We make small electric motors and supply builders of routers, plasma tables and pick-and-place gantries.
They want a NEMA 23 stepper motor that drives a belt or lead screw directly, from the two-phase chopper drivers they already own.

1. Volume is 100,000 a year. This is a mid-priced product: cost matters, but rated torque comes first.
2. We can fund only one new large press tool. Assembly staff can gauge and select, but not hand-fit.
3. Holding torque: 2.3 N m with 4.4 A in both phases. Running torque: 1.6 N m up to 600 rpm on 48 V.
4. 200 full steps a turn, with endless rotation.
5. To suit existing driver settings, each phase measures 0.76 ohm within 10% and 2.5 mH within 20%.
6. Mounting: four 5.1 mm holes on a 47.14 mm square, with M5 screws passing beside the body; pilot 38.1 mm across, 1.6 mm high. Only pilot and shaft may stand out of the mounting face.
7. Shaft: 8 mm h7, reaching 21 mm from the mounting face, with a set-screw flat 15 mm long and 0.5 mm deep.
8. Body: at most 85 mm behind the mounting face and within a 65 mm square centred on the shaft, free leads excluded. Mass: at most 1.25 kg.
9. The shaft carries a 90 N belt pull 20 mm from the mounting face, and 15 N either way along its axis without shifting.
10. It microsteps all day at 4.4 A peak in 40 °C air, on a bracket that sheds heat at 2 K/W. Windings stay below 130 °C.
11. Workshop dust, no washing: IP40.
12. Four free leads, at least 350 mm long, leave sideways near the back. A tug must not reach their joints.

The designer's answer:

**What the brief fixes**

1. **Load cases.** Three cases govern: 2.3 N m at standstill, 1.6 N m at 600 rpm, and 90 N of belt pull 20 mm ahead of the flange. The 0.76 ohm and 2.5 mH bands limit the winding as firmly as torque does.

**Getting 200 steps and 2.3 N m from a 57 mm frame**

2. **Steel teeth, not magnet poles.** A permanent-magnet rotor with 50 pole pairs would need poles π × 36 / 100 = 1.13 mm wide, too fine to magnetise strongly. I use a hybrid: 50 steel teeth, polarised by axial magnets. The stator has eight poles of six teeth. Neighbouring poles stand 45° apart, or 6.25 tooth pitches, so each phase change advances the rotor a quarter pitch, 1.8°.

3. **Two magnets and four cups.** One 34 mm magnet offers about 816 mm² of face. Feeding two 21 mm cups, it would serve π × 36 × 21 = 2,375 mm² of gap surface per cup, a ratio of 0.34. Two magnets and four 10.5 mm cups double that to 0.69. The cups run north, south, south, north. I estimate 2.5 N m holding, still to be tested.

4. **Twenty turns a pole.** Each phase is 11.1 m of 0.6 mm wire: 0.0172 × 11.1 / 0.283 = 0.67 ohm, or 0.71 with leads and board. Estimated inductance is 2.8 mH. A 21st turn gives 2.8 × (21/20)² = 3.1 mH, over the limit of 3.0. Wire of 0.65 mm would bring the phase to about 0.61 ohm, under the limit of 0.68. The slots therefore stay loosely filled.

5. **Iron where flux runs.** Poles are 6.4 mm wide. Each splits its flux into two yoke arms, so the yoke is 3.2 mm. Teeth are about 0.9 mm wide at the tip and widen by 15° a flank, so that only their tips saturate.

**Keeping a 0.08 mm air gap open**

6. **No housing tube.** A sleeve round the stator would add a fit between bore and bearings. Instead, each aluminium cap has a 35.99 mm spigot that enters the 36 mm stator bore, turned in one chucking with the bearing seat. Worst radial losses are 0.016 (spigot), 0.011 (seat), 0.016 (run-out) and 0.023 mm (sag and magnetic pull). That leaves 0.014 mm, of which the run-out of normal-class bearings can take 0.010 / 2 + 0.015 / 2 = 0.0125. A closer class, such as P5, must be specified before release. The gap also depends on H6/h6 fits, a bore honed after stacking and a rotor ground on its journals.

7. **Four long M3 screws clamp the caps to the stack.** At 1.1 N m each pulls 1,100 / (0.2 × 3) ≈ 1.8 kN. Their heads sit 0.8 mm below the mounting face. Corner reliefs let the M5 screws pass.

**Carrying belt pull and torque**

8. **Two 608 bearings, centres 65 mm apart.** The load acts 24 mm ahead of the front one, which carries 90 × 89 / 65 = 123 N; the rear carries 33 N. Both are small for a 608, rated at about 3.3 kN. Shaft bending at the front bearing is 90 × 24 / 50.3 = 43 MPa, low for stainless 303. This steel is also non-magnetic, so it does not short the magnets.

9. **Axial preload.** The front bearing rests on its seat floor. A wave washer pushes the rear one forward with about 30 N, twice the 15 N load. A shim chosen from the gauged stack height takes up stacking error.

10. **Cups on a knurl.** Holding torque puts 2,300 / 5.28 = 436 N on the knurl, shared by four cups. A flat in each bore clocks the cups. It lies a quarter pitch off the teeth, so a cup turned over stands half a pitch on. One sheet pattern serves both polarities.

**Insulating the coils and leading the wires out**

11. **Film in the slots, nylon on the ends.** Eight 0.2 mm polyester liners are trapped by two moulded PA6-GF30 insulators. Posts on the rear insulator guide each phase on its own level to four terminals.

12. **Joint board and grommet.** A 0.8 mm FR4 board joins terminals to leads. Lacing cord ties the leads to it, and an NBR grommet grips them in the rear cap's side wall.

**How 100,000 a year shapes the pieces**

- Laminations: one progressive die cuts 0.5 mm M400-50A, with the rotor blanked from the stator's middle. The punches that half-shear the interlock pegs go deeper to pierce the end sheets. This meets the one-tool limit.
- Caps: die-cast A380, so walls have draft and hubs have pockets. Only seats, spigots, joint faces, holes, screw-head notches and the front pilot and mounting face are machined.
- Shaft: turned, knurled, milled, and ground between centres.
- Insulators are injection moulded, the grommet rubber moulded, and liners and label cut on steel-rule dies.
- Bought: bearings, magnets, wire, terminals, screws, washer, shim, cord and leads.

**Order of assembly**

1. Interlock 108 stator sheets, paint the outside, hone the bore and gauge the height.
2. Insert liners and both insulators, the rear one with its terminals. Wind phase A, then B; solder the wraps and varnish.
3. Fit the board with its leads, tie them, and slide up the grommet.
4. Press the cups onto the shaft from the rear, turning over the middle two and gluing the magnets in between. Grind the rotor.
5. Magnetise the bare rotor in two opposed coils; one common pulse would set both magnets the same way. Press on the bearings.
6. Put shim and washer in the rear cap, then add the stator. Lower the rotor between centres and fit the front cap.
7. Tighten the screws crosswise with thread lock, test, and stick the label over the rear hole.

In service the motor is exchanged whole.

**Check against the brief**

| Need | Verdict |
|---|---|
| 100,000 a year, mid price | Processes suit the volume; not costed |
| One large press tool, no hand-fitting | Met; shims are selected by gauge |
| 2.3 N m holding | Estimated 2.5; to be tested |
| 1.6 N m to 600 rpm, 48 V | Missed at top speed by estimate: 1.7 at the gap less 0.2 iron loss leaves 1.5, and needs nearly all of the 48 V. Before release, stator and rotor sheets must change from 0.5 mm M400-50A to a thinner, dearer electrical steel that at least halves the iron loss. The model still has the 0.5 mm M400-50A sheets. As 1.7 - 0.1 = 1.6 leaves no margin, a motor with wire-cut sheets of that steel must give 1.6 N m at 600 rpm on 48 V before the die is ordered |
| 200 steps, endless | Met: 360 / 1.8 = 200, and the shaft has no stop |
| 0.76 ohm ± 10% | Estimated 0.71, against a lower limit of 0.68; to be tested |
| 2.5 mH ± 20% | Estimated 2.8; to be tested |
| Mounting face and shaft | Met as drawn: 5.1 mm holes on 47.14 mm, pilot 38.1 × 1.6 mm; shaft 7.99 mm, 21 mm out, flat 15 × 0.5 mm |
| 85 mm long, 65 mm square | Met: 76.1 with label; 58.5 with the grommet's reach taken on all sides |
| 1.25 kg | Met, 1.04 kg |
| 90 N radial | Strength met: with torque, √(43² + 3 × 23²) = 59 MPa in the shaft; tripled for the collar's sharp corner, 177 against a fatigue limit of about 240. The air gap under load, 0.014 mm by estimate before bearing run-out, to be tested |
| 15 N axial | Estimated preload 30 N; to be tested |
| Windings below 130 °C | At low speed, 4.4² × 0.67 = 13 W in the coils through 2 + 0.8 K/W gives 76 °C, about 85 with warm copper. At 600 rpm, iron loss adds 0.2 × 62.8 = 12.6 W, for an estimated 115 °C; to be tested |
| IP40 | Shaft gap 0.5 mm, bearings shielded; to be tested |
| Leads | Length met, about 400 mm. Tug open: the cord passes it to the board, which hangs on its solder joints to the terminals. The rear insulator needs a stop for the board, not in the model yet; pull to be tested |

**Trade-offs and open points**

- Full current held in both phases makes 29 W at the rated 0.76 ohm, and more when hot, too much for a 2 K/W bracket. It needs 1.5 K/W and free air, or reduced current at rest; the buyer must still be asked which is possible.
- Looser fits could use up the last 0.014 mm of air gap.
- If samples measure high in inductance, 19 turns cut it by a tenth. That costs some torque margin and takes resistance just under its lower limit, to about 0.67 ohm, so the wire must then change to 0.56 mm, for about 0.78 ohm and 121 °C at 600 rpm.
- Rotor pegs are only 0.02 mm tight and may loosen in handling. Once pressed on, every sheet should be held by the knurl, but the rear cup follows three others over the same crests, so its grip is to be tested by pushing it off.

design.py (build123d, millimetres) builds the pieces and their assembly, and ends with product, the parts list, where each made piece names the folder of its shop programs. Its other words: bodies: what moves as one, the first standing still; joins: how the copies of a body hold; joints: a tree, each at 0 in the pose drawn; flexible: thin and springy; cables: drawn only; order: each copy with the way it comes from, and how far; show: about six seconds of the product at work; stands: false if it is held, hung or bolted down; mounted: what a wall, door or bench holds; part_of: the larger machine; in_place: wound, tied or threaded where it sits; yearly: how many are made in a year; spec: the ratings, loads, sizes and flows of such a product; drives: what moves each axis; tools: tool points with their payload; tolerances: datums, sizes and fits that matter, by piece.

FILE: design.py
"""NEMA 23 two-phase hybrid stepper motor: 76 long, 200 steps a turn, 2.3 N m at 4.4 A."""
from functools import cache
from math import cos, radians, sin, tan

from build123d import *


# Body
FRAME = 56.4
RELIEF, RELIEF_R, LOBE_R = 9.3, 4.5, 2  # the corner reliefs clear the mounting screws
SHEET, STATOR_SHEETS = 0.5, 108
REAR_CAP, FRONT_CAP = 12, 10
CAP_PROUD = 0.15  # the caps stand out this much from the stack at the seams
TIE_X, TIE_Y, TIE_D, TIE_PITCH, TIE_CLEAR = 51, 32.5, 3, 0.5, 3.4
LABEL_W, LABEL_H, LABEL_R, LABEL_T = 40, 30, 2, 0.1

# Front face, to NEMA 23 (NEMA ICS 16)
MOUNT_SQUARE, MOUNT_D = 47.14, 5.1
FLANGE, FLANGE_R, EAR_BLEND, MOUNT_CHAMFER_D = 5, 3, 0.4, 5.5
PILOT_D, PILOT_H = 38.1, 1.6
TIE_L, TIE_THREAD_L, TIE_HEAD_D, TIE_HEAD_H = 70, 15, 5, 2  # long M3 screws with a small pan head; 1.1 N m gives each 1.8 kN
HEAD_NOTCH_W, HEAD_NOTCH_H = 6, 2.8  # the heads lie in notches that are open to the side

# Magnetic circuit: 8 poles of 6 teeth round 50 rotor teeth; 2.5 N m holding with 4.4 A in both phases
# Radial losses from the air gap at their limits: spigot 0.016 (none when hot), bearing seat 0.011 (0.021 hot),
# run-out of seat and rotor 0.016, sag under belt and magnetic pull 0.023; 0.014 is left cold, 0.020 hot
BORE, AIR_GAP, BORE_LEAD = 36, 0.08, 0.2
POLES, POLE_TEETH, ROTOR_TEETH = 8, 6, 50
POLE_W, YOKE_IN, SHOE_BACK = 6.4, 25, 20  # the last two from the axis, to the flats of the slots
SLOT_R, SLOT_MOUTH = 0.5, 1.9
TOOTH_GAP, TOOTH_FLANK, ROOT_R = 1.38, 15, 0.6  # the teeth widen toward their roots, so that only their tips saturate
PEG_D, PEG_TIGHT, PEG_H = 1.5, 0.02, 0.3  # half-sheared interlocks; the same punches pierce the end sheets, so the patterns agree
STATOR_PEG_R, ROTOR_PEG_R, ROTOR_PEGS = 25.5, 11, 5
CUP_SHEETS, CUP_BORE, KEY_FLAT = 21, 10.5, 4.7  # the flat in the cups and on their seat, from the axis
CUP_BORE_BAND = [-0.025, 0.02]  # always tight on the knurl
MAGNET_D, MAGNET_BORE, MAGNET_T = 34, 10.8, 3.5

# Shaft and bearings (608ZZ)
BEARING_BORE, BEARING_D, BEARING_W, INNER_RING_D = 8, 22, 7, 12.5
BALL_CIRCLE, BALL_D, RACE_PLAY, SHIELD_D, SHIELD_BORE, SHIELD_SUNK = 15, 3.5, 0.02, 19, 12.7, 0.3
JOURNAL_D, OUTPUT_D = BEARING_BORE + 0.005, BEARING_BORE - 0.01  # k5, h7
CORE_D, KNURL_D = CUP_BORE - 0.04, CUP_BORE + 0.06  # the seat as turned, a slip fit; over the crests of its knurl
SHAFT_OUT, FLAT_L, FLAT_DEPTH = 21, 15, 0.5
BEARING_SPAN, COLLAR_D, COLLAR_L = 58, 12, 4.8  # both bearings stop on turned shoulders, whatever the cups' height
SHAFT_CHAMFER, LEAD_IN, CENTRE_D = 0.5, 0.3, 2.5
SHIM_D, SHIM_BORE, SHIM_T = 21, 15, 0.5  # DIN 988; picked from 0.1 to 1 by the stack's gauged height, for an end play of 0.25
WAVE_D, WAVE_BORE, WAVE_T, WAVES, WAVE_SQUEEZE = 21.5, 15.5, 0.25, 3, 0.2

# Inside of the caps, from the joint face
DRAFT, CORE_DRAFT, STOCK = 1.5, 3, 0.4
RECESS, RECESS_R, FRONT_RECESS_H, REAR_RECESS_H, CAST_R = 26.7, 3, 6.3, 10.2, 0.8
SPIGOT_D, SPIGOT_H, SPIGOT_RELIEF = BORE - 0.01, 1.7, 0.4  # h6, in a bore honed to H6
SEAT_D, SEAT_H = BEARING_D + 0.01, 9.5  # H6
SPIGOT_BAND, SEAT_BAND, SEAT_POSITION = [-0.006, 0.01], [-0.01, 0.003], 0.022  # 36 h6 and 22 H6, from the sizes as drawn; seat to spigot
RING_CLEAR_D, RING_CLEAR_H, CAP_HOLE_D = 17, 0.5, 9
POCKETS, POCKET_R, POCKET_W, POCKET_ARC, POCKET_H = 6, 14.5, 3.6, 36, 7
NOTCH_W, NOTCH_H = 12.5, 10
EDGE_R = 0.5
TAP_CHAMFER_D, TIE_CHAMFER_D = 3.3, 3.8  # on the rear face; on both joint faces, where the screws enter the threads

# Slot liners of polyester film, and the insulators that hold them in, from the face of the stack
LINER_T, LINER_PLAY, LINER_PROUD = 0.2, 0.02, 1
MOULDED_PLAY, PLASTIC_DRAFT, NEEDLE_GAP = 0.2, 1, 2.2
PAD_H, BRIDGE_H, BRIDGE_R = 1.2, 2.1, 0.8
RIM_WALL, RIM_H = 0.9, 2.9
LIP_IN, LIP_OUT, FRONT_LIP_H, REAR_LIP_H = 19, 20, 5.5, 6.5
DOWEL_D, DOWEL_L, POST_D, POST_H = 2.4, 3, 2.7, 4.4  # in the outer corner of each slot: a dowel below, a post above
TERMINAL_D, TERMINAL_L, TERMINAL_SUNK, TERMINAL_TIGHT = 1, 7, 3, 0.08

# Windings: 20 turns a pole, four poles in series; 0.71 ohm with the leads (rated 0.76 within 10%), 2.8 mH (2.5 within 20%)
WIRE, WIRE_PITCH, WIRE_BEND = 0.6, 0.64, 0.8
LAYER_TURNS = (5, 5, 5, 2, 2)  # and half a turn each going in and coming out
LEVEL_A, LEVEL_B, LEVEL_WRAP = 3.25, 3.95, 4.75  # above the stack: the runs from pole to pole, and to the terminals
WRAPS, WRAP_PITCH = 2, 0.8

# Joint board, leads and grommet
BOARD_T, BOARD_OUT, BOARD_ANGLE, BOARD_R = 0.8, 25.3, 74, 1
LEAD_D, STRANDS_D, LEAD_PITCH, LEAD_X = 1.8, 0.9, 2.4, 20.6  # 20 AWG
LEAD_HOLE, TERMINAL_HOLE = 1.2, 1.3
CORD_D, CORD_X, CORD_SPAN, CORD_HOLE = 0.6, 24.1, 9.8, 1
GROMMET_IN, GROMMET_LIP, GROMMET_FLANGE, GROMMET_LIP_IN, GROMMET_LIP_H = 26.3, 1.3, 0.9, 25.75, 3
GROMMET_HOLE, GROMMET_SQUEEZE = 1.5, 1.4  # it grips each lead, and is wider than its notch, which wedges it

REST_ANGLE, LEAD_WAY = 2.5, 125

# Worked out
STACK = STATOR_SHEETS * SHEET
LENGTH = REAR_CAP + STACK + FRONT_CAP
CAP_SIDE = FRAME + 2 * CAP_PROUD
GROMMET_OUT = CAP_SIDE / 2 + GROMMET_FLANGE
SWING_R = round(CAP_SIDE / 2 * 2 ** 0.5)  # clears the corners
POLE_PITCH, TOOTH_PITCH = 360 / POLES, 360 / ROTOR_TEETH
ROTOR_D = BORE - 2 * AIR_GAP
CUP = CUP_SHEETS * SHEET
CORE = 4 * CUP + 2 * MAGNET_T
FRONT_BEARING_Y = REAR_CAP + STACK + SEAT_H - BEARING_W
REAR_BEARING_Y = FRONT_BEARING_Y - BEARING_SPAN - BEARING_W
CORE_Y = FRONT_BEARING_Y - COLLAR_L - CORE
SHAFT_L = LENGTH + SHAFT_OUT - REAR_BEARING_Y
CORE_Z = CORE_Y - REAR_BEARING_Y  # along the shaft, from its rear end
COLLAR_Z = CORE_Z + CORE
OUTPUT_Z = FRONT_BEARING_Y + BEARING_W - REAR_BEARING_Y
CENTRE_H = CENTRE_D / 2 / tan(radians(30))
SHIM_Y = REAR_CAP - SEAT_H
WAVE_ROOM = REAR_BEARING_Y - SHIM_Y - SHIM_T
LINED = LINER_PLAY + LINER_T
LINER_L = STACK + 2 * LINER_PROUD
RIM_IN = YOKE_IN - LINED
RIM_OUT = RIM_IN + RIM_WALL
POST_R = (RIM_IN - MOULDED_PLAY - DOWEL_D / 2) / cos(radians(POLE_PITCH / 2))
FIRST_ROW = RIM_IN - WIRE_PITCH / 2  # from the axis
CROSSOVER = FIRST_ROW + WIRE_PITCH
FIRST_LAYER = POLE_W / 2 + LINED + WIRE / 2  # from the middle of the pole
BOARD_Z = REAR_LIP_H
LEAD_Z = BOARD_Z + BOARD_T + LEAD_D / 2
ON_Z = (Align.CENTER, Align.CENTER, Align.MIN)
TO_EXIT = Rot(Z=90)  # the leads leave by the underside of the rear cap


def turned(x, y, angle):
    """The point (x, y) turned about the motor's axis."""
    a = radians(angle)
    return x * cos(a) - y * sin(a), x * sin(a) + y * cos(a)


TIE_HOLES = GridLocations(TIE_X, TIE_Y, 2, 2).locations
MOUNT_HOLES = GridLocations(MOUNT_SQUARE, MOUNT_SQUARE, 2, 2).locations
STATOR_PEG_PLACES = PolarLocations(STATOR_PEG_R, POLES).locations
ROTOR_PEG_PLACES = PolarLocations(ROTOR_PEG_R, ROTOR_PEGS).locations
SLOT_ANGLES = [(k + 0.5) * POLE_PITCH for k in range(POLES)]
STATOR_GAP_ANGLES = [p * POLE_PITCH + (k - POLE_TEETH / 2) * TOOTH_PITCH for p in range(POLES) for k in range(1, POLE_TEETH)]
ROTOR_GAP_ANGLES = [(k + 0.25) * TOOTH_PITCH for k in range(ROTOR_TEETH)]  # a quarter pitch off the flat
TERMINALS = [turned(POST_R, 0, (1.5 - k) * POLE_PITCH) for k in range(4)]  # A+, B+, A-, B-
CORD_HOLES = [(CORD_X, side * CORD_SPAN / 2) for side in (-1, 1)]
LEAD_PADS = [(LEAD_X, (1.5 - k) * LEAD_PITCH) for k in range(4)]  # A+, B+, B-, A-


# ---------------------------------------------------------------- stator and rotor sheets

def frame_outline(proud=0.0):
    """The square with its four corner reliefs."""
    with BuildSketch() as outline:
        Rectangle(FRAME + 2 * proud, FRAME + 2 * proud)
        with GridLocations(FRAME, FRAME, 2, 2):
            RectangleRounded(2 * (RELIEF - proud), 2 * (RELIEF - proud), RELIEF_R - proud, mode=Mode.SUBTRACT)
        fillet([v for v in outline.vertices() if max(abs(v.X), abs(v.Y)) > FRAME / 2 - 0.1], LOBE_R + proud)
    return outline.sketch


def slot_corners(inset=0.0):
    """The five corners of a winding slot that lies along +X between two poles."""
    half = radians(POLE_PITCH / 2)
    flank, back = POLE_W / 2 + inset, YOKE_IN - inset
    neck = (SHOE_BACK + inset - flank * sin(half)) / cos(half)
    lower = [turned(along, flank, -POLE_PITCH / 2) for along in (neck, back)]
    return [*lower, (back / cos(half), 0), *[(x, -y) for x, y in reversed(lower)]]


def slot_outline(inset=0.0):
    with BuildSketch() as slot:
        Polygon(*slot_corners(inset), align=None)
        fillet(slot.vertices(), SLOT_R - inset)
    return slot.sketch


def gap_corners(beyond):
    """The vee between two teeth, which points along +X from their tips, and begins so far beyond them."""
    slope = tan(radians(TOOTH_FLANK))
    half = TOOTH_GAP / 2 + beyond * slope
    return [(-beyond, -half), (TOOTH_GAP / 2 / slope, 0), (-beyond, half)]


def tooth_gap():
    with BuildSketch() as gap:
        Polygon(*gap_corners(SHEET), align=None)
        fillet(gap.vertices().sort_by(Axis.X)[-1], ROOT_R)
    return gap.sketch


@cache
def stator_outline():
    slot, gap = slot_outline(), tooth_gap()
    with BuildSketch() as outline:
        add(frame_outline())
        Circle(BORE / 2, mode=Mode.SUBTRACT)
        with PolarLocations(0, POLES, POLE_PITCH / 2):
            add(slot, mode=Mode.SUBTRACT)
        with PolarLocations(BORE / 2, POLES, POLE_PITCH / 2):
            Rectangle(POLE_W, SLOT_MOUTH, mode=Mode.SUBTRACT)
        with Locations(*[Rot(Z=angle) * Pos(BORE / 2) for angle in STATOR_GAP_ANGLES]):
            add(gap, mode=Mode.SUBTRACT)
        with Locations(*TIE_HOLES):
            Circle(TIE_CLEAR / 2, mode=Mode.SUBTRACT)
    return outline.sketch


@cache
def rotor_outline():
    """The flat in the bore clocks each cup on the shaft: turned over, a cup has its teeth half a pitch on."""
    gap = tooth_gap()
    with BuildSketch() as outline:
        Circle(ROTOR_D / 2)
        Circle(CUP_BORE / 2, mode=Mode.SUBTRACT)
        with Locations((0, -KEY_FLAT)):
            Rectangle(CUP_BORE, CUP_BORE / 2, align=(Align.CENTER, Align.MAX))
        with Locations(*[Rot(Z=angle) * Pos(ROTOR_D / 2) * Rot(Z=180) for angle in ROTOR_GAP_ANGLES]):
            add(gap, mode=Mode.SUBTRACT)
    return outline.sketch


def lamination(outline, places, pierced):
    """One sheet. Its pegs lock into the pits of the next; the last sheet of a stack is pierced there instead."""
    with BuildPart() as sheet:
        extrude(outline, SHEET)
        with Locations(*places):
            Cylinder(PEG_D / 2, SHEET if pierced else PEG_H, align=ON_Z, mode=Mode.SUBTRACT)
        if not pierced:
            with Locations(*[Pos(Z=SHEET) * place for place in places]):
                Cylinder((PEG_D + PEG_TIGHT) / 2, PEG_H, align=ON_Z)
    return sheet.part


def make_stator_lamination():
    return lamination(stator_outline(), STATOR_PEG_PLACES, pierced=False)


def make_stator_end_lamination():
    """The front sheet: its chamfer leads the rotor into the bore."""
    plain = lamination(stator_outline(), STATOR_PEG_PLACES, pierced=True)
    with BuildPart() as sheet:
        add(plain)
        with Locations((0, 0, SHEET - 2 * BORE_LEAD)):
            Cone(BORE / 2 - BORE_LEAD, BORE / 2 + BORE_LEAD, 2 * BORE_LEAD, align=ON_Z, mode=Mode.SUBTRACT)
    return sheet.part


def make_rotor_lamination():
    return lamination(rotor_outline(), ROTOR_PEG_PLACES, pierced=False)


def make_rotor_end_lamination():
    return lamination(rotor_outline(), ROTOR_PEG_PLACES, pierced=True)


# ---------------------------------------------------------------- shaft and what it carries

def make_shaft():
    """From the rear end: journal, pilot and knurled seat for the cups, collar, journal, output end; a centre hole in each end."""
    # The straight knurl is drawn as a plain round over its crests; the cups shear them into its grooves
    journal, pilot, knurl, collar, end = JOURNAL_D / 2, CORE_D / 2, KNURL_D / 2, COLLAR_D / 2, OUTPUT_D / 2
    with BuildPart() as shaft:
        with BuildSketch(Plane.XZ):
            Polygon((0, CENTRE_H), (CENTRE_D / 2, 0), (journal - SHAFT_CHAMFER, 0), (journal, SHAFT_CHAMFER),
                    (journal, BEARING_W), (pilot - LEAD_IN, BEARING_W), (pilot, BEARING_W + LEAD_IN),
                    (pilot, CORE_Z - SHAFT_CHAMFER), (knurl, CORE_Z), (knurl, COLLAR_Z),
                    (collar, COLLAR_Z), (collar, COLLAR_Z + COLLAR_L), (journal, COLLAR_Z + COLLAR_L),
                    (journal, OUTPUT_Z), (end, OUTPUT_Z + SHAFT_CHAMFER), (end, SHAFT_L - SHAFT_CHAMFER),
                    (end - SHAFT_CHAMFER, SHAFT_L), (CENTRE_D / 2, SHAFT_L), (0, SHAFT_L - CENTRE_H), align=None)
        revolve(axis=Axis.Z)
        with Locations((0, -OUTPUT_D / 2, SHAFT_L - FLAT_L)):  # flat for the coupling's set screw
            Box(OUTPUT_D, 2 * FLAT_DEPTH, FLAT_L, align=ON_Z, mode=Mode.SUBTRACT)
        with Locations((0, -KEY_FLAT, 0)):  # flat that clocks the cups
            Box(COLLAR_D, COLLAR_D, COLLAR_Z, align=(Align.CENTER, Align.MAX, Align.MIN), mode=Mode.SUBTRACT)
    return shaft.part


def ring(outside, bore, height, edge=0.0):
    with BuildPart() as part:
        Cylinder(outside / 2, height, align=ON_Z)
        Cylinder(bore / 2, height, align=ON_Z, mode=Mode.SUBTRACT)
        if edge:
            chamfer(part.edges().filter_by(GeomType.CIRCLE), edge)
    return part.part


def make_magnet():
    return ring(MAGNET_D, MAGNET_BORE, MAGNET_T, 0.2)


def make_bearing_inner():
    with BuildPart() as inner:
        add(ring(INNER_RING_D, BEARING_BORE, BEARING_W))
        chamfer(inner.edges().filter_by(GeomType.CIRCLE).group_by(SortBy.RADIUS)[0], LEAD_IN)
        with Locations((0, 0, BEARING_W / 2)):
            Torus(BALL_CIRCLE / 2, BALL_D / 2 + RACE_PLAY, mode=Mode.SUBTRACT)
    return inner.part


def make_bearing_outer():
    # The outer ring, the row of balls and both shields are one solid
    with BuildPart() as outer:
        add(ring(BEARING_D, SHIELD_BORE, BEARING_W))
        chamfer(outer.edges().filter_by(GeomType.CIRCLE).group_by(SortBy.RADIUS)[-1], LEAD_IN)
        with Locations((0, 0, 0), (0, 0, BEARING_W)):
            Cylinder(SHIELD_D / 2, 2 * SHIELD_SUNK, mode=Mode.SUBTRACT)
        with Locations((0, 0, BEARING_W / 2)):
            Torus(BALL_CIRCLE / 2, BALL_D / 2)
    return outer.part


def make_shim():
    return ring(SHIM_D, SHIM_BORE, SHIM_T)


def make_wave_washer():
    """Preloads both bearings with about 30 N."""
    # It is 1.2 high when free, and drawn only WAVE_SQUEEZE higher than its room
    swing = (WAVE_ROOM + WAVE_SQUEEZE - WAVE_T) / 2
    with BuildLine() as rims:
        for d in (WAVE_BORE, WAVE_D):
            Spline(*[(*turned(d / 2, 0, a), swing * cos(radians(WAVES * a)) - WAVE_T / 2) for a in range(0, 360, 10)], periodic=True)
    with BuildPart() as washer:
        add(Solid.extrude(Face.make_surface_from_curves(*rims.edges()), (0, 0, WAVE_T)))
    return washer.part


# ---------------------------------------------------------------- end caps: z runs outward from the joint face

def run(height, angle):
    """How far a drafted wall moves over its height."""
    return height * tan(radians(angle))


@cache
def cap_cores(recess_h):
    """What the die's core leaves hollow in a cap: coil recess, pockets in the hub, bearing bore."""
    hub, bore = SPIGOT_D / 2 + STOCK, SEAT_D / 2 - STOCK
    mouth, floor = -SPIGOT_H - STOCK, SEAT_H - STOCK
    with BuildPart() as cores:
        with BuildSketch(Plane.XY.offset(mouth)) as recess:
            RegularPolygon(RECESS + run(-mouth, CORE_DRAFT), POLES, major_radius=False, rotation=POLE_PITCH / 2)
            fillet(recess.vertices(), RECESS_R)
        extrude(amount=recess_h - mouth, taper=CORE_DRAFT)
        with Locations((0, 0, mouth)):
            Cone(hub, hub + run(recess_h - mouth, DRAFT), recess_h - mouth, align=ON_Z, mode=Mode.SUBTRACT)
        fillet(cores.edges().group_by(Axis.Z)[-1], CAST_R)
        with Locations((0, 0, mouth)):
            Cone(bore, bore - run(floor - mouth, CORE_DRAFT), floor - mouth, align=ON_Z)
        fillet(cores.edges().filter_by_position(Axis.Z, floor - 0.01, floor + 0.01), CAST_R)
        with BuildSketch(Plane.XY.offset(mouth)):
            with PolarLocations(0, POCKETS):
                SlotArc(CenterArc((0, 0), POCKET_R, -POCKET_ARC / 2, POCKET_ARC, mode=Mode.PRIVATE), POCKET_W)
        extrude(amount=POCKET_H - mouth, taper=CORE_DRAFT)
        fillet(cores.edges().filter_by_position(Axis.Z, POCKET_H - 0.01, POCKET_H + 0.01), CAST_R)
    return cores.part


def spigot_profile():
    """(radius, z) of the turned spigot, which centres the cap in the stator bore, and of the joint face."""
    r = SPIGOT_D / 2
    return [(r - LEAD_IN, -SPIGOT_H), (r, LEAD_IN - SPIGOT_H), (r, SPIGOT_RELIEF), (LIP_IN, SPIGOT_RELIEF), (LIP_IN, 0), (SWING_R, 0)]


def seat_profile(through):
    """(radius, z) of the turned bore: seat for the 608 bearing, clearance for its inner ring, shaft hole."""
    r, clear = SEAT_D / 2, SEAT_H + RING_CLEAR_H
    return [(r + SHAFT_CHAMFER, -SPIGOT_H), (r, SHAFT_CHAMFER - SPIGOT_H), (r, SEAT_H), (RING_CLEAR_D / 2, SEAT_H),
            (RING_CLEAR_D / 2, clear), (CAP_HOLE_D / 2, clear), (CAP_HOLE_D / 2, through)]


def pilot_profile():
    """(radius, z) of the NEMA 23 pilot and mounting face."""
    r, top = PILOT_D / 2, FRONT_CAP + PILOT_H
    return [(r - LEAD_IN, top), (r, top - LEAD_IN), (r, FRONT_CAP), (SWING_R, FRONT_CAP)]


def turned_away(through):
    """Section of all that the lathe takes from the inner side of a cap."""
    with BuildSketch(Plane.XZ) as section:
        Polygon((0, -FLANGE), (SWING_R, -FLANGE), *reversed(spigot_profile()), *seat_profile(through), (0, through), align=None)
    return section.sketch


def hub_stock():
    """The cast spigot, which stands out beyond the joint face."""
    hub = SPIGOT_D / 2 + STOCK
    with BuildPart() as stock:
        with Locations((0, 0, -SPIGOT_H - STOCK)):
            Cone(hub, hub + run(SPIGOT_H, DRAFT), SPIGOT_H, align=ON_Z)
    return stock.part


def notch_outline(width, beyond=0.0):
    """The notch for the grommet, seen along X; it begins so far beyond the joint face."""
    mouth, top = width / 2 + run(beyond, CORE_DRAFT), width / 2 - run(NOTCH_H, CORE_DRAFT)
    with BuildSketch(Plane.YZ) as notch:
        Polygon((-mouth, -beyond), (mouth, -beyond), (top, NOTCH_H), (-top, NOTCH_H), align=None)
        fillet(notch.vertices().group_by(Axis.Y)[-1], CAST_R)
    return notch.sketch


def hole_chamfers(places, diameter, z=0):
    """What a 90 degree countersink takes from holes, on the side that looks toward the stack."""
    with BuildPart() as cones:
        with Locations(*[Pos(Z=z) * place for place in places]):
            Cone(diameter / 2, 0, diameter / 2, align=ON_Z)
    return cones.part


@cache
def rear_cap_outside():
    with BuildPart() as outside:
        extrude(Pos(Z=-STOCK) * frame_outline(CAP_PROUD), REAR_CAP + STOCK, taper=DRAFT)
        fillet(outside.edges().group_by(Axis.Z)[-1], EDGE_R)
    return outside.part


@cache
def rear_cap_casting():
    outside, stock, cores, notch = rear_cap_outside(), hub_stock(), cap_cores(REAR_RECESS_H), notch_outline(NOTCH_W, STOCK)
    with BuildPart() as casting:
        add([outside, stock])
        add(cores, mode=Mode.SUBTRACT)
        extrude(TO_EXIT * Pos(X=LIP_OUT) * notch, FRAME / 4, dir=(0, 1, 0), mode=Mode.SUBTRACT)
    return casting.part


def make_rear_cap():
    casting, section, chamfers = rear_cap_casting(), turned_away(REAR_CAP), hole_chamfers(TIE_HOLES, TIE_CHAMFER_D)
    with BuildPart() as cap:
        add(casting)
        revolve(section, Axis.Z, mode=Mode.SUBTRACT)
        with Locations(*[Pos(Z=REAR_CAP) * place for place in TIE_HOLES]):
            CounterSinkHole(TIE_D / 2, TAP_CHAMFER_D / 2, counter_sink_angle=90)  # M3, tapped through
        add(chamfers, mode=Mode.SUBTRACT)
    return cap.part


@cache
def front_cap_outside():
    pilot = PILOT_D / 2 + STOCK
    with BuildPart() as outside:
        with BuildSketch(Plane.XY.offset(-STOCK)):
            RectangleRounded(CAP_SIDE, CAP_SIDE, FLANGE_R + CAP_PROUD)
        extrude(amount=FRONT_CAP + 2 * STOCK, taper=DRAFT)
        with Locations((0, 0, FRONT_CAP + STOCK)):
            Cone(pilot + run(PILOT_H, CORE_DRAFT), pilot, PILOT_H, align=ON_Z)
    return outside.part


@cache
def front_cap_casting():
    outside, stock, cores = front_cap_outside(), hub_stock(), cap_cores(FRONT_RECESS_H)
    neck = FRONT_CAP - FLANGE
    with BuildPart() as casting:
        add([outside, stock])
        with BuildSketch(Plane.XY.offset(-STOCK)):
            with GridLocations(FRAME, FRAME, 2, 2):
                RectangleRounded(2 * (RELIEF - CAP_PROUD), 2 * (RELIEF - CAP_PROUD), RELIEF_R - CAP_PROUD)
        extrude(amount=neck + STOCK, taper=DRAFT, mode=Mode.SUBTRACT)
        upright = [e for e in casting.edges() if abs(e.length - neck - STOCK) < 0.05]
        fillet([e for e in upright if max(abs(e.center().X), abs(e.center().Y)) > FRAME / 2 - 0.2], LOBE_R)
        roots = casting.edges().filter_by_position(Axis.Z, neck - 0.01, neck + 0.01)
        fillet([e for e in roots if max(abs(e.center().X), abs(e.center().Y)) < FRAME / 2 - LOBE_R / 2 and e.is_interior], EAR_BLEND)
        add(cores, mode=Mode.SUBTRACT)
    return casting.part


def make_front_cap():
    casting, section = front_cap_casting(), turned_away(FRONT_CAP + PILOT_H)
    chamfers = [hole_chamfers(TIE_HOLES, TIE_CHAMFER_D), hole_chamfers(MOUNT_HOLES, MOUNT_CHAMFER_D, FRONT_CAP - FLANGE)]
    beyond = FRONT_CAP + FLANGE
    with BuildPart() as cap:
        add(casting)
        revolve(section, Axis.Z, mode=Mode.SUBTRACT)
        with BuildSketch(Plane.XZ):
            Polygon((0, FRONT_CAP + PILOT_H), *pilot_profile(), (SWING_R, beyond), (0, beyond), align=None)
        revolve(axis=Axis.Z, mode=Mode.SUBTRACT)
        with Locations(*[Pos(Z=FRONT_CAP) * place for place in MOUNT_HOLES]):
            Hole(MOUNT_D / 2)
        with Locations(*[Pos(Z=FRONT_CAP) * place for place in TIE_HOLES]):
            Hole(TIE_CLEAR / 2)
        add(chamfers, mode=Mode.SUBTRACT)
        with BuildSketch(Plane.XY.offset(FRONT_CAP)):
            with GridLocations(TIE_X + HEAD_NOTCH_W, TIE_Y, 2, 2):
                SlotCenterToCenter(HEAD_NOTCH_W, HEAD_NOTCH_W)
        extrude(amount=-HEAD_NOTCH_H, mode=Mode.SUBTRACT)
    return cap.part


def make_tie_screw():
    tip, recess_w, recess_l, recess_h = 0.35, 0.7, 3, 1.4
    with BuildPart() as screw:
        Cylinder(TIE_HEAD_D / 2, TIE_HEAD_H, align=ON_Z)
        fillet(screw.edges().group_by(Axis.Z)[-1], TIE_HEAD_H / 2)
        with Locations((0, 0, -TIE_L)):
            Cylinder(TIE_D / 2, TIE_L, align=ON_Z)
        chamfer(screw.edges().group_by(Axis.Z)[0], tip)
        with BuildSketch(Plane.XY.offset(TIE_HEAD_H)):
            Rectangle(recess_l, recess_w)
            Rectangle(recess_w, recess_l)
        extrude(amount=-recess_h, mode=Mode.SUBTRACT)
    return screw.part


def make_label():
    with BuildPart() as label:
        with BuildSketch():
            RectangleRounded(LABEL_W, LABEL_H, LABEL_R)
        extrude(amount=LABEL_T)
    return label.part


# ---------------------------------------------------------------- insulators and windings: z runs outward from the stack

def make_slot_liner():
    """Folded film that lines a slot from end to end, open at the mouth for the winding needle."""
    outside, inside = slot_outline(LINER_PLAY), slot_outline(LINED)
    with BuildPart() as liner:
        with BuildSketch():
            add(outside)
            add(inside, mode=Mode.SUBTRACT)
            with Locations((SHOE_BACK, 0)):
                Rectangle(POLE_W, NEEDLE_GAP, mode=Mode.SUBTRACT)
        extrude(amount=LINER_L)
    return liner.part


@cache
def insulator(lip_h):
    """A rim with a bridge over each pole, and a lip that keeps the coil out of the bore. It stands on pads
    between the ends of the liners, and eight dowels find the corners of the slots."""
    base, tall = Plane.XY.offset(PAD_H), lip_h - PAD_H
    lean = run(tall, PLASTIC_DRAFT)
    with BuildPart() as body:
        with Locations(base):
            Cone(LIP_OUT, LIP_OUT - lean, tall, align=ON_Z)
            Cone(LIP_IN, LIP_IN + lean, tall, align=ON_Z, mode=Mode.SUBTRACT)
        with BuildSketch(Plane.XY.offset(lip_h)):
            with PolarLocations(SHOE_BACK, POLES, POLE_PITCH / 2):
                Rectangle(POLE_W, NEEDLE_GAP + 2 * lean)
        extrude(amount=-tall, taper=PLASTIC_DRAFT, mode=Mode.SUBTRACT)
        with BuildSketch(base):  # rim, with a lug in each corner
            RegularPolygon(RIM_OUT, POLES, major_radius=False, rotation=POLE_PITCH / 2)
            RegularPolygon(RIM_IN, POLES, major_radius=False, rotation=POLE_PITCH / 2, mode=Mode.SUBTRACT)
            with PolarLocations(POST_R, POLES, POLE_PITCH / 2):
                SlotCenterToCenter(RIM_WALL, POST_D + 2 * MOULDED_PLAY)
        extrude(amount=RIM_H - PAD_H)
        for pole in range(POLES):
            with BuildSketch(Plane.YZ.rotated((0, 0, pole * POLE_PITCH)).offset(LIP_IN + lean)) as bridge:
                with Locations((0, PAD_H)):
                    Rectangle(POLE_W + 2 * LINED, BRIDGE_H - PAD_H, align=(Align.CENTER, Align.MIN))
                    fillet(bridge.vertices().group_by(Axis.Y)[-1], BRIDGE_R)
                    Rectangle(POLE_W - 2 * MOULDED_PLAY, PAD_H, align=(Align.CENTER, Align.MAX))
            extrude(amount=RIM_OUT - LIP_IN - lean)
        with Locations((0, 0, -DOWEL_L)):
            with PolarLocations(POST_R, POLES, POLE_PITCH / 2):
                Cone(DOWEL_D / 2 - run(DOWEL_L + PAD_H, PLASTIC_DRAFT), DOWEL_D / 2, DOWEL_L + PAD_H, align=ON_Z)
        chamfer(body.edges().group_by(Axis.Z)[0], 2 * LEAD_IN)
    return body.part


def make_front_insulator():
    return insulator(FRONT_LIP_H)


def make_rear_insulator():
    """With the posts that the wire runs round from pole to pole; four short ones take the terminals. The joint board lies on its lips."""
    body = insulator(REAR_LIP_H)
    with BuildPart() as rear:
        add(body)
        for angle in SLOT_ANGLES:
            tall = (POST_H if cos(radians(angle)) > 0 else REAR_LIP_H) - RIM_H
            with Locations((*turned(POST_R, 0, angle), RIM_H)):
                Cone(POST_D / 2, POST_D / 2 - run(tall, PLASTIC_DRAFT), tall, align=ON_Z)
        with Locations(*[(x, y, POST_H) for x, y in TERMINALS]):
            Hole((TERMINAL_D - TERMINAL_TIGHT) / 2, TERMINAL_SUNK)
    return rear.part


def make_terminal():
    """Pressed into a post; the winder wraps an end of the wire round it, and a dip in solder strips and joins it."""
    with BuildPart() as pin:
        Cylinder(TERMINAL_D / 2, TERMINAL_L, align=ON_Z)
        chamfer(pin.edges().filter_by(GeomType.CIRCLE), LEAD_IN)
    return pin.part


def coil_corners(hand):
    """(x, y, z, bend radius) of each corner of the coil on the pole along +X.
    The wire moves on by half a pitch each time it passes through a slot, and turns back with each layer."""
    layers = [layer for layer, turns in enumerate(LAYER_TURNS) for _ in range(2 * turns)]
    corners, row = [], FIRST_ROW
    for passage, layer in enumerate([layers[0], *layers, layers[-1]]):
        way, next_row, built = (-1) ** passage, row - (-1) ** layer * WIRE_PITCH / 2, layer * WIRE_PITCH
        over = BRIDGE_H + WIRE / 2 + built
        for x, z in zip((row, next_row), (over, -STACK - over)[::way]):
            corners.append((x, -hand * way * (FIRST_LAYER + built), z, BRIDGE_R + WIRE / 2 + built))
        row = next_row
    return corners


def wrap_corners(way):
    """The wraps on the terminal behind the pole along +X, upward; way 1 comes onto its outer side, -1 onto its inner."""
    x, y = turned(POST_R, 0, -POLE_PITCH / 2)
    reach = (TERMINAL_D + WIRE) / 2
    square = [turned(way * reach, -reach, -way * 90 * k) for k in range(4 * WRAPS)]
    return [(x + u, y + v, LEVEL_WRAP + k * WRAP_PITCH / 4, WIRE_BEND) for k, (u, v) in enumerate(square)]


def winding_corners(first_pole, level):
    """One phase from terminal to terminal: four coils of alternating hand on every other pole, joined round the insulator's posts."""
    poles, post = range(first_pole, POLES + 1, 2), CROSSOVER * tan(radians(POLE_PITCH / 2))
    corners = []
    for k, pole in enumerate(poles):
        first, *turns, last = coil_corners((-1) ** k)
        x, flank, over, _ = last
        onward = [(CROSSOVER, post - POST_D, level, WIRE_BEND), (CROSSOVER, post, level, WIRE_BEND),
                  (*turned(CROSSOVER, post, POLE_PITCH), level, WIRE_BEND)]
        start = [(*first[:2], level, WIRE_BEND)] if k else [*reversed(wrap_corners(1)), (*first[:2], LEVEL_WRAP, WIRE_BEND)]
        if pole == poles[-1]:
            end = [(x, flank, LEVEL_WRAP, WIRE_BEND), *wrap_corners(-1)]
        elif k % 2:  # once more over the pole, to the side that it goes on from
            end = [last, (x, FIRST_LAYER, over, WIRE_BEND), (x, WIRE_PITCH - flank, level, WIRE_BEND), *onward]
        else:
            end = [(x, flank + WIRE / 4, level, WIRE_BEND), *onward]
        corners += [(*turned(x, y, pole * POLE_PITCH), z, radius) for x, y, z, radius in (*start, *turns, *end)]
    return corners


def winding(corners):
    """Enamelled wire, wound onto the insulated poles by a needle through the slot mouths."""
    with BuildPart() as wire:
        with BuildLine() as path:
            FilletPolyline(*[c[:3] for c in corners], radius=[c[3] for c in corners[1:-1]])
        with BuildSketch(Plane(corners[0][:3], z_dir=Vector(corners[1][:3]) - Vector(corners[0][:3]))):
            Circle(WIRE / 2)
        sweep(path=path.line)
    return wire.part


def make_winding_a():
    return winding(winding_corners(2, LEVEL_A))


def make_winding_b():
    return winding(winding_corners(1, LEVEL_B))


# ---------------------------------------------------------------- joint board, tie and grommet: the leads leave along their +X

def board_outline():
    with BuildSketch() as outline:
        RegularPolygon(BOARD_OUT, POLES, major_radius=False, rotation=POLE_PITCH / 2)
        Polygon((0, 0), *[turned(FRAME, 0, side * BOARD_ANGLE) for side in (-1, 0, 1)], align=None, mode=Mode.INTERSECT)
        Circle(LIP_IN, mode=Mode.SUBTRACT)
        fillet(outline.vertices().filter_by(lambda v: abs(v.Y) > LEAD_PITCH), BOARD_R)
    return outline.sketch


def make_joint_board():
    outline = board_outline()
    with BuildPart() as board:
        extrude(outline, BOARD_T)
        for places, d in ((CORD_HOLES, CORD_HOLE), (LEAD_PADS, LEAD_HOLE), (TERMINALS, TERMINAL_HOLE)):
            with Locations(*places):
                Hole(d / 2)
    return board.part


def make_lead_tie():
    """A loop of lacing cord through the board and over the four leads."""
    low, high = BOARD_Z - CORD_D / 2, LEAD_Z + (LEAD_D + CORD_D) / 2
    with BuildPart() as tie:
        with BuildLine(Plane.YZ.offset(CORD_X)) as loop:
            FilletPolyline((-CORD_SPAN / 2, low), (CORD_SPAN / 2, low), (CORD_SPAN / 2, high), (-CORD_SPAN / 2, high),
                           radius=CORD_D * 0.6, close=True)
        with BuildSketch(Plane(loop.wire() @ 0, z_dir=loop.wire() % 0)):
            Circle(CORD_D / 2)
        sweep(path=loop.wire())
        with Locations((CORD_X, CORD_SPAN / 2 + CORD_D / 2, LEAD_Z)):
            Sphere(CORD_D * 1.25)  # the knot
    return tie.part


def make_grommet():
    """It is squeezed from the sides only, so its holes stay level with the leads on the board."""
    notch, wall_in, wall_out = notch_outline(NOTCH_W + GROMMET_SQUEEZE), RECESS - run(GROMMET_LIP_H, CORE_DRAFT), CAP_SIDE / 2
    width = NOTCH_W + 2 * GROMMET_LIP
    with BuildPart() as grommet:
        extrude(Pos(X=GROMMET_IN) * notch, wall_out - GROMMET_IN, dir=(1, 0, 0))
        with BuildSketch(Plane.YZ.offset(GROMMET_LIP_IN)):  # lip behind the wall
            RectangleRounded(width, GROMMET_LIP_H, EDGE_R, align=(Align.CENTER, Align.MIN))
        extrude(amount=wall_in - GROMMET_LIP_IN)
        with BuildSketch(Plane.YZ.offset(wall_out)):  # flange over the notch
            with Locations((0, NOTCH_H / 2)):
                RectangleRounded(width, NOTCH_H + 2 * GROMMET_LIP, GROMMET_LIP)
        extrude(amount=GROMMET_FLANGE)
        fillet(grommet.edges().group_by(Axis.X)[-1], EDGE_R)
        with Locations(Plane.YZ.offset(GROMMET_OUT)):
            with GridLocations(LEAD_PITCH, 0, 4, 1):
                with Locations((0, LEAD_Z)):
                    Hole(GROMMET_HOLE / 2)
    return grommet.part


# ---------------------------------------------------------------- assembly: y runs along the shaft from the rear face

POSE = Pos(Y=LENGTH) * Rot(X=-REST_ANGLE) * Pos(0, -LENGTH, CAP_SIDE / 2 - run(FRONT_CAP + STOCK, DRAFT))


def forward(y):
    return POSE * Plane((0, y, 0), x_dir=(1, 0, 0), z_dir=(0, 1, 0)).location


def backward(y):
    return POSE * Plane((0, y, 0), x_dir=(-1, 0, 0), z_dir=(0, -1, 0)).location

REAR, FRONT = backward(REAR_CAP), forward(REAR_CAP + STACK)
WIRED = REAR * TO_EXIT
# North, south, south, north: the south cups are turned over on the flat, and so stand half a tooth pitch on.
CUP_Y = [CORE_Y + k * CUP + magnets * MAGNET_T for k, magnets in enumerate((0, 1, 1, 2))]
SOUTH = (False, True, True, False)
CUPS = [backward(y + CUP) if south else forward(y) for y, south in zip(CUP_Y, SOUTH)]
BEARINGS = [forward(REAR_BEARING_Y), forward(FRONT_BEARING_Y)]

if __name__ == "__main__":
    stator_sheet, rotor_sheet, rotor_end = make_stator_lamination(), make_rotor_lamination(), make_rotor_end_lamination()
    liner, terminal, magnet, screw = make_slot_liner(), make_terminal(), make_magnet(), make_tie_screw()
    inner_ring, outer_ring = make_bearing_inner(), make_bearing_outer()
    assembly = Compound(children=[
        REAR * make_rear_cap(),  # Rear cap-1
        FRONT * make_front_cap(),  # Front cap-1
        *[forward(REAR_CAP + k * SHEET) * stator_sheet for k in range(STATOR_SHEETS - 1)],  # Stator lamination
        forward(REAR_CAP + STACK - SHEET) * make_stator_end_lamination(),  # Stator end lamination-1
        *[forward(REAR_CAP - LINER_PROUD) * Rot(Z=angle) * liner for angle in SLOT_ANGLES],  # Slot liner
        WIRED * make_rear_insulator(),  # Rear insulator-1
        FRONT * make_front_insulator(),  # Front insulator-1
        *[WIRED * Pos(x, y, POST_H - TERMINAL_SUNK) * terminal for x, y in TERMINALS],  # Terminal
        WIRED * make_winding_a(),  # Winding A-1
        WIRED * make_winding_b(),  # Winding B-1
        WIRED * Pos(Z=BOARD_Z) * make_joint_board(),  # Joint board-1
        WIRED * make_lead_tie(),  # Lead tie-1
        WIRED * make_grommet(),  # Grommet-1
        forward(REAR_BEARING_Y) * make_shaft(),  # Shaft-1
        *[cup * Pos(Z=k * SHEET) * rotor_sheet for cup in CUPS for k in range(CUP_SHEETS - 1)],  # Rotor lamination
        *[cup * Pos(Z=CUP - SHEET) * rotor_end for cup in CUPS],  # Rotor end lamination
        *[forward(y + CUP) * magnet for y in CUP_Y[::2]],  # Magnet
        *[place * inner_ring for place in BEARINGS],  # Bearing inner ring
        *[place * outer_ring for place in BEARINGS],  # Bearing outer ring
        forward(SHIM_Y) * make_shim(),  # Shim-1
        forward(REAR_BEARING_Y - WAVE_ROOM / 2) * make_wave_washer(),  # Wave washer-1
        *[forward(LENGTH - HEAD_NOTCH_H) * place * screw for place in TIE_HOLES],  # Tie screw
        backward(0) * make_label(),  # Label-1
    ])


# ---------------------------------------------------------------- leads

LEAD_LAY = {
    "black": [
        (-0.5, 10, 1), (-9.5, 19, 1), (-22, 21, 1.5), (-33.5, 14.5, 7), (-39.5, 6, 11.5), (-45, 1, 10), (-52.5, -3.5, 4),
        (-60.5, -6, 3.5), (-68.5, -5, 5.5), (-78.5, 2.5, 5.5), (-87, 12.5, 4), (-92, 26, 3), (-89, 34.5, 2.5), (-82.5, 37, 1.5),
        (-71.5, 33, 1), (-61, 26, 1.5), (-51, 17.5, 2), (-45, 7, 1.5), (-45, -3, 2), (-50, -7.5, 4), (-59, -6, 7), (-68.5, 3, 7),
        (-74.5, 13.5, 6.5), (-74.5, 23, 6.5), (-70, 29.5, 6.5), (-62.5, 31.5, 5.5), (-53, 28.5, 3), (-44, 19.5, 1.5), (-38, 8.5, 3),
        (-40, 1, 6), (-47, -3.5, 7), (-61, -3, 5.5), (-74, -3, 3), (-82.5, 0, 3), (-88.5, 6.5, 5), (-92, 17, 9), (-94.5, 29, 13)],
    "red": [
        (-2.5, 9.5, 1), (-11, 17, 1), (-22, 18.5, 1.5), (-33, 13.5, 5), (-40, 7, 9), (-47, 2, 7.5), (-55, -1.5, 4), (-64, -1.5, 3.5),
        (-73.5, 1, 5), (-81, 8.5, 5.5), (-87, 19.5, 5), (-86.5, 31, 4.5), (-81.5, 36, 4), (-71.5, 35.5, 2.5), (-61, 30, 4),
        (-52, 25.5, 5), (-43.5, 18, 6), (-37, 11, 4), (-34.5, 4, 3.5), (-37.5, -3.5, 6.5), (-44, -7, 8.5), (-54.5, -6.5, 9.5),
        (-63.5, 0, 8.5), (-69.5, 9.5, 7.5), (-70.5, 18.5, 8), (-67, 24, 8), (-61, 26, 6.5), (-53.5, 23, 4), (-47, 16.5, 1.5),
        (-41.5, 7, 1), (-40.5, -3, 1), (-46, -8.5, 1), (-56, -8.5, 1.5), (-68.5, -4, 1), (-79, 0.5, 1), (-86.5, 5, 2), (-92, 14, 3),
        (-95, 27, 5), (-94, 39, 7), (-91.5, 56, 9)],
    "blue": [
        (-4.5, 9, 1), (-12, 15, 1), (-22, 16.5, 1.5), (-32, 12, 6.5), (-39, 4.5, 10), (-44.5, 0.5, 7.5), (-52.5, -4, 1.5),
        (-62, -4, 1), (-73.5, 1, 1), (-85, 10.5, 1), (-90, 23.5, 1.5), (-85.5, 32.5, 2.5), (-76, 34.5, 3), (-65.5, 30.5, 4.5),
        (-54, 25.5, 8), (-44.5, 21.5, 7), (-38, 14.5, 2.5), (-36.5, 7, 1.5), (-39.5, -2, 6), (-46, -5, 8.5), (-57.5, -2.5, 8),
        (-68, 7, 4), (-69.5, 17.5, 5), (-65.5, 22.5, 5), (-55.5, 22, 5.5), (-47, 16.5, 4), (-40, 9, 1.5), (-38, -2, 1.5),
        (-41.5, -9.5, 2.5), (-48, -12.5, 3.5), (-57, -11, 4), (-67.5, -7.5, 4), (-76, -2.5, 5), (-84, 4, 5.5), (-86.5, 10.5, 8),
        (-84.5, 15.5, 10), (-77.5, 18.5, 11), (-67.5, 17.5, 10.5), (-58, 14.5, 9.5), (-51.5, 13, 8.5)],
    "green": [
        (-6.5, 8, 1), (-13, 12.5, 1), (-22, 14, 1.5), (-32, 10.5, 5), (-40.5, 6, 5), (-48.5, 0.5, 2.5), (-57.5, -2, 1), (-68, 0.5, 1),
        (-79.5, 10, 1.5), (-85, 21.5, 3.5), (-83.5, 30.5, 6), (-77.5, 36, 6.5), (-69.5, 36.5, 5), (-61, 32, 2.5), (-51, 24.5, 2.5),
        (-42, 14, 4), (-40, 5.5, 3), (-41, -4.5, 4), (-45.5, -9.5, 5), (-51.5, -10.5, 6.5), (-60, -7.5, 8.5), (-69.5, 1.5, 8.5),
        (-77, 13, 6.5), (-76.5, 22.5, 5), (-73, 25.5, 3.5), (-64, 24.5, 1.5), (-53.5, 19, 4), (-44.5, 11.5, 6.5), (-40, 4, 7.5),
        (-42, -1, 8.5), (-49, -2.5, 9), (-63.5, 0.5, 4), (-76.5, 3, 3), (-87, 8, 3.5), (-90.5, 15, 6), (-88.5, 20.5, 9),
        (-81, 23.5, 11.5), (-71.5, 21.5, 11), (-62.5, 18, 9.5), (-56, 16, 8.5)],
}
LEAD_FINISH = {"black": "#1c1c20 plastic", "red": "#d8324a plastic", "blue": "#1478d2 plastic", "green": "#1f8040 plastic"}
STRIPPED = 7


def cable(d, finish, points):
    """A cable through the points, which at each heads from the one before to the one after."""
    ways = [(Vector(b) - Vector(a)).normalized() for a, b in zip([points[0], *points], [*points[1:], points[-1]])]
    return {"d": d, "finish": finish, "through": [["stator", list(Vector(p)), list(way)] for p, way in zip(points, ways)]}


def lead(colour, pad):
    """Its strands in the joint board's hole; the lead, under the tie, through the grommet and aside; its stripped end."""
    inside = [(WIRED * Pos(x, pad[1], LEAD_Z)).position for x in (pad[0], GROMMET_IN, CAP_SIDE / 2, GROMMET_OUT)]
    radius = inside[-1].Z - LEAD_D / 2
    bend = [inside[-1] + radius * Vector(*turned(1 - cos(a), 0, LEAD_WAY), -sin(a)) for a in map(radians, (30, 60, 90))]
    before, end = map(Vector, LEAD_LAY[colour][-2:])
    return [cable(STRANDS_D, "tin", [(WIRED * Pos(*pad, BOARD_Z)).position, inside[0]]),
            cable(LEAD_D, LEAD_FINISH[colour], inside + bend + LEAD_LAY[colour]),
            cable(STRANDS_D, "tin", [end, end + (end - before).normalized() * STRIPPED])]


def copies(piece, count):
    return [f"{piece}-{k + 1}" for k in range(count)]


def stacked(sheets, way):
    return [{"put": sheets[:1]}, *[{"put": [sheet], "from": way, "travel": 2} for sheet in sheets[1:]]]


STATOR_STACK = [*copies("Stator lamination", STATOR_SHEETS - 1), "Stator end lamination-1"]
ROTOR_SHEETS = copies("Rotor lamination", len(CUPS) * (CUP_SHEETS - 1))
CUP_STACKS = [[*ROTOR_SHEETS[k * (CUP_SHEETS - 1):(k + 1) * (CUP_SHEETS - 1)], end] for k, end in enumerate(copies("Rotor end lamination", len(CUPS)))]
RADIAL_LOAD, LOAD_ARM = 90, 20  # newtons on the shaft, and how far from the mounting face
FLANGE_POINT, LOAD_POINT = [list(forward(y).position) for y in (LENGTH, LENGTH + LOAD_ARM)]
FROM_FRONT, FROM_REAR, FROM_BELOW = [[0, *turned(y, z, -REST_ANGLE)] for y, z in ((1, 0), (-1, 0), (0, -1))]
STATOR_STEEL = {"material": "electrical steel M400-50A", "finish": "#2a2220 paint", "inside": "steel"}
ROTOR_STEEL = {"material": "electrical steel M400-50A", "finish": "steel"}
CAP_METAL = {"material": "aluminium A380", "finish": "#2a2220 paint"}
# Only the wire is bought: the maker winds it in place and varnishes it, which leads its heat to the stack
MAGNET_WIRE = {"bought": "solderable enamelled copper wire 0.6, class 155, 11.1 m off the spool", "material": "copper", "finish": "copper",
               "flexible": True, "grams": 28}
NYLON = {"material": "PA6-GF30", "finish": "#f0ece0 plastic"}
# The fits that keep the rotor in the middle of the bore, and the cups tight on the shaft
CAP_FITS = {"features": [{"at": [SPIGOT_D / 2, 0, -SPIGOT_H / 2], "size": SPIGOT_BAND},
                         {"at": [SEAT_D / 2, 0, SEAT_H / 2], "size": SEAT_BAND, "position": SEAT_POSITION}]}
STATOR_FITS = {"features": [{"at": [*turned(BORE / 2, 0, TOOTH_PITCH / 2), SHEET / 4], "size": "H6"}]}
ROTOR_FITS = {"features": [{"at": [0, CUP_BORE / 2, SHEET / 2], "size": CUP_BORE_BAND},
                           {"at": [*turned(ROTOR_D / 2, 0, -TOOTH_PITCH / 4), SHEET / 2], "size": "h6"}]}

product = {
    "name": "NEMA 23 hybrid stepper motor, 2.3 N m",
    "yearly": 100000,
    "pieces": {
        "Rear cap": {"folder": "rear_cap", **CAP_METAL, "inside": "aluminium",
                     "threads": [{"male": False, "d": TIE_D, "pitch": TIE_PITCH, "from": [p.position.X, p.position.Y, 0],
                                  "to": [p.position.X, p.position.Y, REAR_CAP]} for p in TIE_HOLES]},
        "Front cap": {"folder": "front_cap", **CAP_METAL},
        "Stator lamination": {"folder": "stator_lamination", **STATOR_STEEL},
        "Stator end lamination": {"folder": "stator_end_lamination", **STATOR_STEEL},
        "Slot liner": {"folder": "slot_liner", "material": "PET", "finish": "#f4f2e8 plastic", "flexible": True},
        "Rear insulator": {"folder": "rear_insulator", **NYLON},
        "Front insulator": {"folder": "front_insulator", **NYLON},
        "Terminal": {"bought": "knurled bobbin terminal pin 1 x 7, tinned brass", "material": "brass", "finish": "tin", "grams": 0.05},
        "Winding A": MAGNET_WIRE,
        "Winding B": MAGNET_WIRE,
        "Joint board": {"folder": "joint_board", "material": "FR4", "finish": "green plastic"},
        "Lead tie": {"bought": "nylon lacing cord 0.6", "material": "PA6", "finish": "white plastic", "flexible": True, "grams": 0.01},
        "Grommet": {"folder": "grommet", "material": "rubber NBR", "finish": "black rubber"},
        "Shaft": {"folder": "shaft", "material": "stainless steel 303", "finish": "stainless steel"},
        "Rotor lamination": {"folder": "rotor_lamination", **ROTOR_STEEL},
        "Rotor end lamination": {"folder": "rotor_end_lamination", **ROTOR_STEEL},
        "Magnet": {"bought": "ring magnet NdFeB N42SH 34 x 10.8 x 3.5, axial", "material": "NdFeB", "finish": "nickel", "grams": 21.4},
        "Bearing inner ring": {"bought": "BEARING 608"},
        "Bearing outer ring": {"bought": "BEARING 608"},
        "Shim": {"bought": "shim ring DIN 988 15 x 21 x 0.5", "material": "steel", "finish": "steel", "grams": 0.7},
        "Wave washer": {"bought": "wave washer for 608 bearing, 15.5 x 21.5 x 0.25, free height 1.2", "material": "spring steel",
                        "finish": "blackened steel", "flexible": True, "grams": 0.35},
        "Tie screw": {"bought": "small pan head screw M3 x 70, head 5 x 2, cross recess, class 8.8",
                      "material": "steel", "finish": "zinc steel", "grams": 4.1,
                      "threads": [{"male": True, "d": TIE_D, "pitch": TIE_PITCH, "from": [0, 0, TIE_THREAD_L - TIE_L], "to": [0, 0, -TIE_L]}]},
        "Label": {"folder": "label", "material": "PET", "finish": "#e8eef8 plastic"},
    },
    "tolerances": {"Rear cap": CAP_FITS, "Front cap": CAP_FITS, "Stator lamination": STATOR_FITS, "Stator end lamination": STATOR_FITS,
                   "Rotor lamination": ROTOR_FITS, "Rotor end lamination": ROTOR_FITS},
    "bodies": {
        "stator": ["Rear cap-1"],
        "rotor": ["Shaft-1", *[sheet for cup in CUP_STACKS for sheet in cup], *copies("Magnet", 2), *copies("Bearing inner ring", 2)],
    },
    "joins": [
        *[[a, b, "press"] for stack in (STATOR_STACK, *CUP_STACKS) for a, b in zip(stack, stack[1:])],
        *[[sheet, "Shaft-1", "press"] for cup in CUP_STACKS for sheet in cup],
        ["Magnet-1", CUP_STACKS[0][-1], "glue"], ["Magnet-1", CUP_STACKS[1][-1], "glue"],
        ["Magnet-2", CUP_STACKS[2][0], "glue"], ["Magnet-2", CUP_STACKS[3][0], "glue"],
        *[[inner, "Shaft-1", "press"] for inner in copies("Bearing inner ring", 2)],
        *[[phase, end, "tie"] for phase in ("Winding A-1", "Winding B-1") for end in ("Rear insulator-1", "Front insulator-1")],
        *[[pin, "Rear insulator-1", "press"] for pin in copies("Terminal", 4)],
        *[[phase, pin, "solder"] for phase, pin in zip(2 * ["Winding A-1", "Winding B-1"], copies("Terminal", 4))],
        *[["Joint board-1", pin, "solder"] for pin in copies("Terminal", 4)],
        ["Lead tie-1", "Joint board-1", "tie"],
        ["Label-1", "Rear cap-1", "glue"],
    ],
    "joints": [{"name": "shaft", "type": "hinge", "on": "stator", "moves": "rotor", "at": FLANGE_POINT, "axis": FROM_FRONT}],
    "drives": [{"joint": "shaft", "by": [STATOR_STACK[STATOR_SHEETS // 4], CUP_STACKS[0][CUP_SHEETS // 2]],
                "rated": 1.6, "peak": 2.3, "speed": 3600, "brake": False}],
    "tools": [{"on": "Shaft-1", "at": LOAD_POINT, "payload_kg": RADIAL_LOAD / 10}],
    "stands": False, "mounted": ["Front cap-1"], "part_of": "CNC machine axis",  # in use it is bolted on by its flange
    # Supply: the two H-bridges of an outside chopper driver on 24 to 48 V, each set to 4.4 A (3.3 V at rest).
    # Bridge A: black lead, joint board, Terminal-1, Winding A, Terminal-3, joint board, green lead.
    # Bridge B: red lead, joint board, Terminal-2, Winding B, Terminal-4, joint board, blue lead.
    # Holding for good with 4.4 A in both phases needs a bracket of 1.5 K/W (120 C), or the driver's current reduction at rest.
    # The motor has no brake, encoder, sensor or fan; the machine's stop button cuts the driver.
    "cables": [part for colour, pad in zip(LEAD_LAY, LEAD_PADS) for part in lead(colour, pad)],
    "order": [
        {"group": "terminal ring", "steps": [{"put": ["Rear insulator-1"]}, {"put": copies("Terminal", 4), "from": FROM_REAR, "travel": 5}]},
        {"group": "stator", "steps": [
            # The die gauges the strip, and adds or drops a sheet: the stack, and the four cups together, keep their heights within 0.25.
            *stacked(STATOR_STACK, FROM_FRONT),
            # The stack is pressed, painted, honed and chamfered; its height under the tie screws' load picks the shim.
            {"put": copies("Slot liner", POLES), "from": FROM_FRONT, "travel": LINER_L + 2},
            {"put": ["@terminal ring"], "from": FROM_REAR, "travel": DOWEL_L + 2},
            {"put": ["Front insulator-1"], "from": FROM_FRONT, "travel": DOWEL_L + 2},
            {"put": ["Winding A-1"], "in_place": "wound"},
            {"put": ["Winding B-1"], "in_place": "wound"},
            {"put": ["Joint board-1"], "from": FROM_REAR, "travel": 5},  # with the leads soldered in
            {"put": ["Lead tie-1"], "in_place": "tied"},
            {"put": ["Grommet-1"], "from": FROM_BELOW, "travel": 10}]},
        *[{"group": f"cup {k + 1}", "steps": stacked(cup, FROM_REAR if SOUTH[k] else FROM_FRONT)} for k, cup in enumerate(CUP_STACKS)],
        {"group": "rotor", "steps": [
            {"put": ["Shaft-1"]},
            # The press bears under the collar, and a comb in the tooth gaps checks each cup's angle.
            *[{"put": [part], "from": FROM_REAR, "travel": LENGTH}
              for part in ("@cup 4", "Magnet-2", "@cup 3", "@cup 2", "Magnet-1", "@cup 1")],
            # The teeth are now ground on the journals, to 0.01 of run-out. The bare rotor is then magnetised in two
            # opposed coils, one close round each magnet, so that like poles face the middle cups.
            {"put": ["Bearing inner ring-1", "Bearing outer ring-1"], "from": FROM_REAR, "travel": 10},
            {"put": ["Bearing inner ring-2", "Bearing outer ring-2"], "from": FROM_FRONT, "travel": 35}]},
        {"put": ["Rear cap-1"]},
        {"put": ["Shim-1"], "from": FROM_FRONT, "travel": 15},
        {"put": ["Wave washer-1"], "from": FROM_FRONT, "travel": 15},
        {"put": ["@stator"], "from": FROM_FRONT, "travel": 15},
        {"put": ["@rotor"], "from": FROM_FRONT, "travel": LENGTH},  # between centres, the lower one through the rear cap
        {"put": ["Front cap-1"], "from": FROM_FRONT, "travel": 35},
        {"put": copies("Tie screw", 4), "from": FROM_FRONT, "travel": LENGTH},  # crosswise, with liquid thread lock
        {"put": ["Label-1"], "from": FROM_REAR, "travel": 5},
    ],
    "show": [*[{"move": {"shaft": step * TOOTH_PITCH / 4}, "seconds": 0.2} for step in range(1, 6)],
             {"move": {"shaft": 90}, "seconds": 0.8},
             {"move": {"shaft": 1170}, "seconds": 2.5, "steady": True},
             {"move": {"shaft": 0}, "seconds": 2}],
    "spec": {"size": [CAP_SIDE, LENGTH + SHAFT_OUT, CAP_SIDE], "grams": 1040, "mates": [["Front cap-1", "NEMA 23"]],
             "volts": 48, "watts": 29,  # the driver's supply; the heat in the windings
             "loads": [{"joint": "shaft", "newton_metres": 2.3},
                       {"on": "Shaft-1", "newtons": RADIAL_LOAD, "way": FROM_BELOW, "at": LOAD_POINT}]},
}
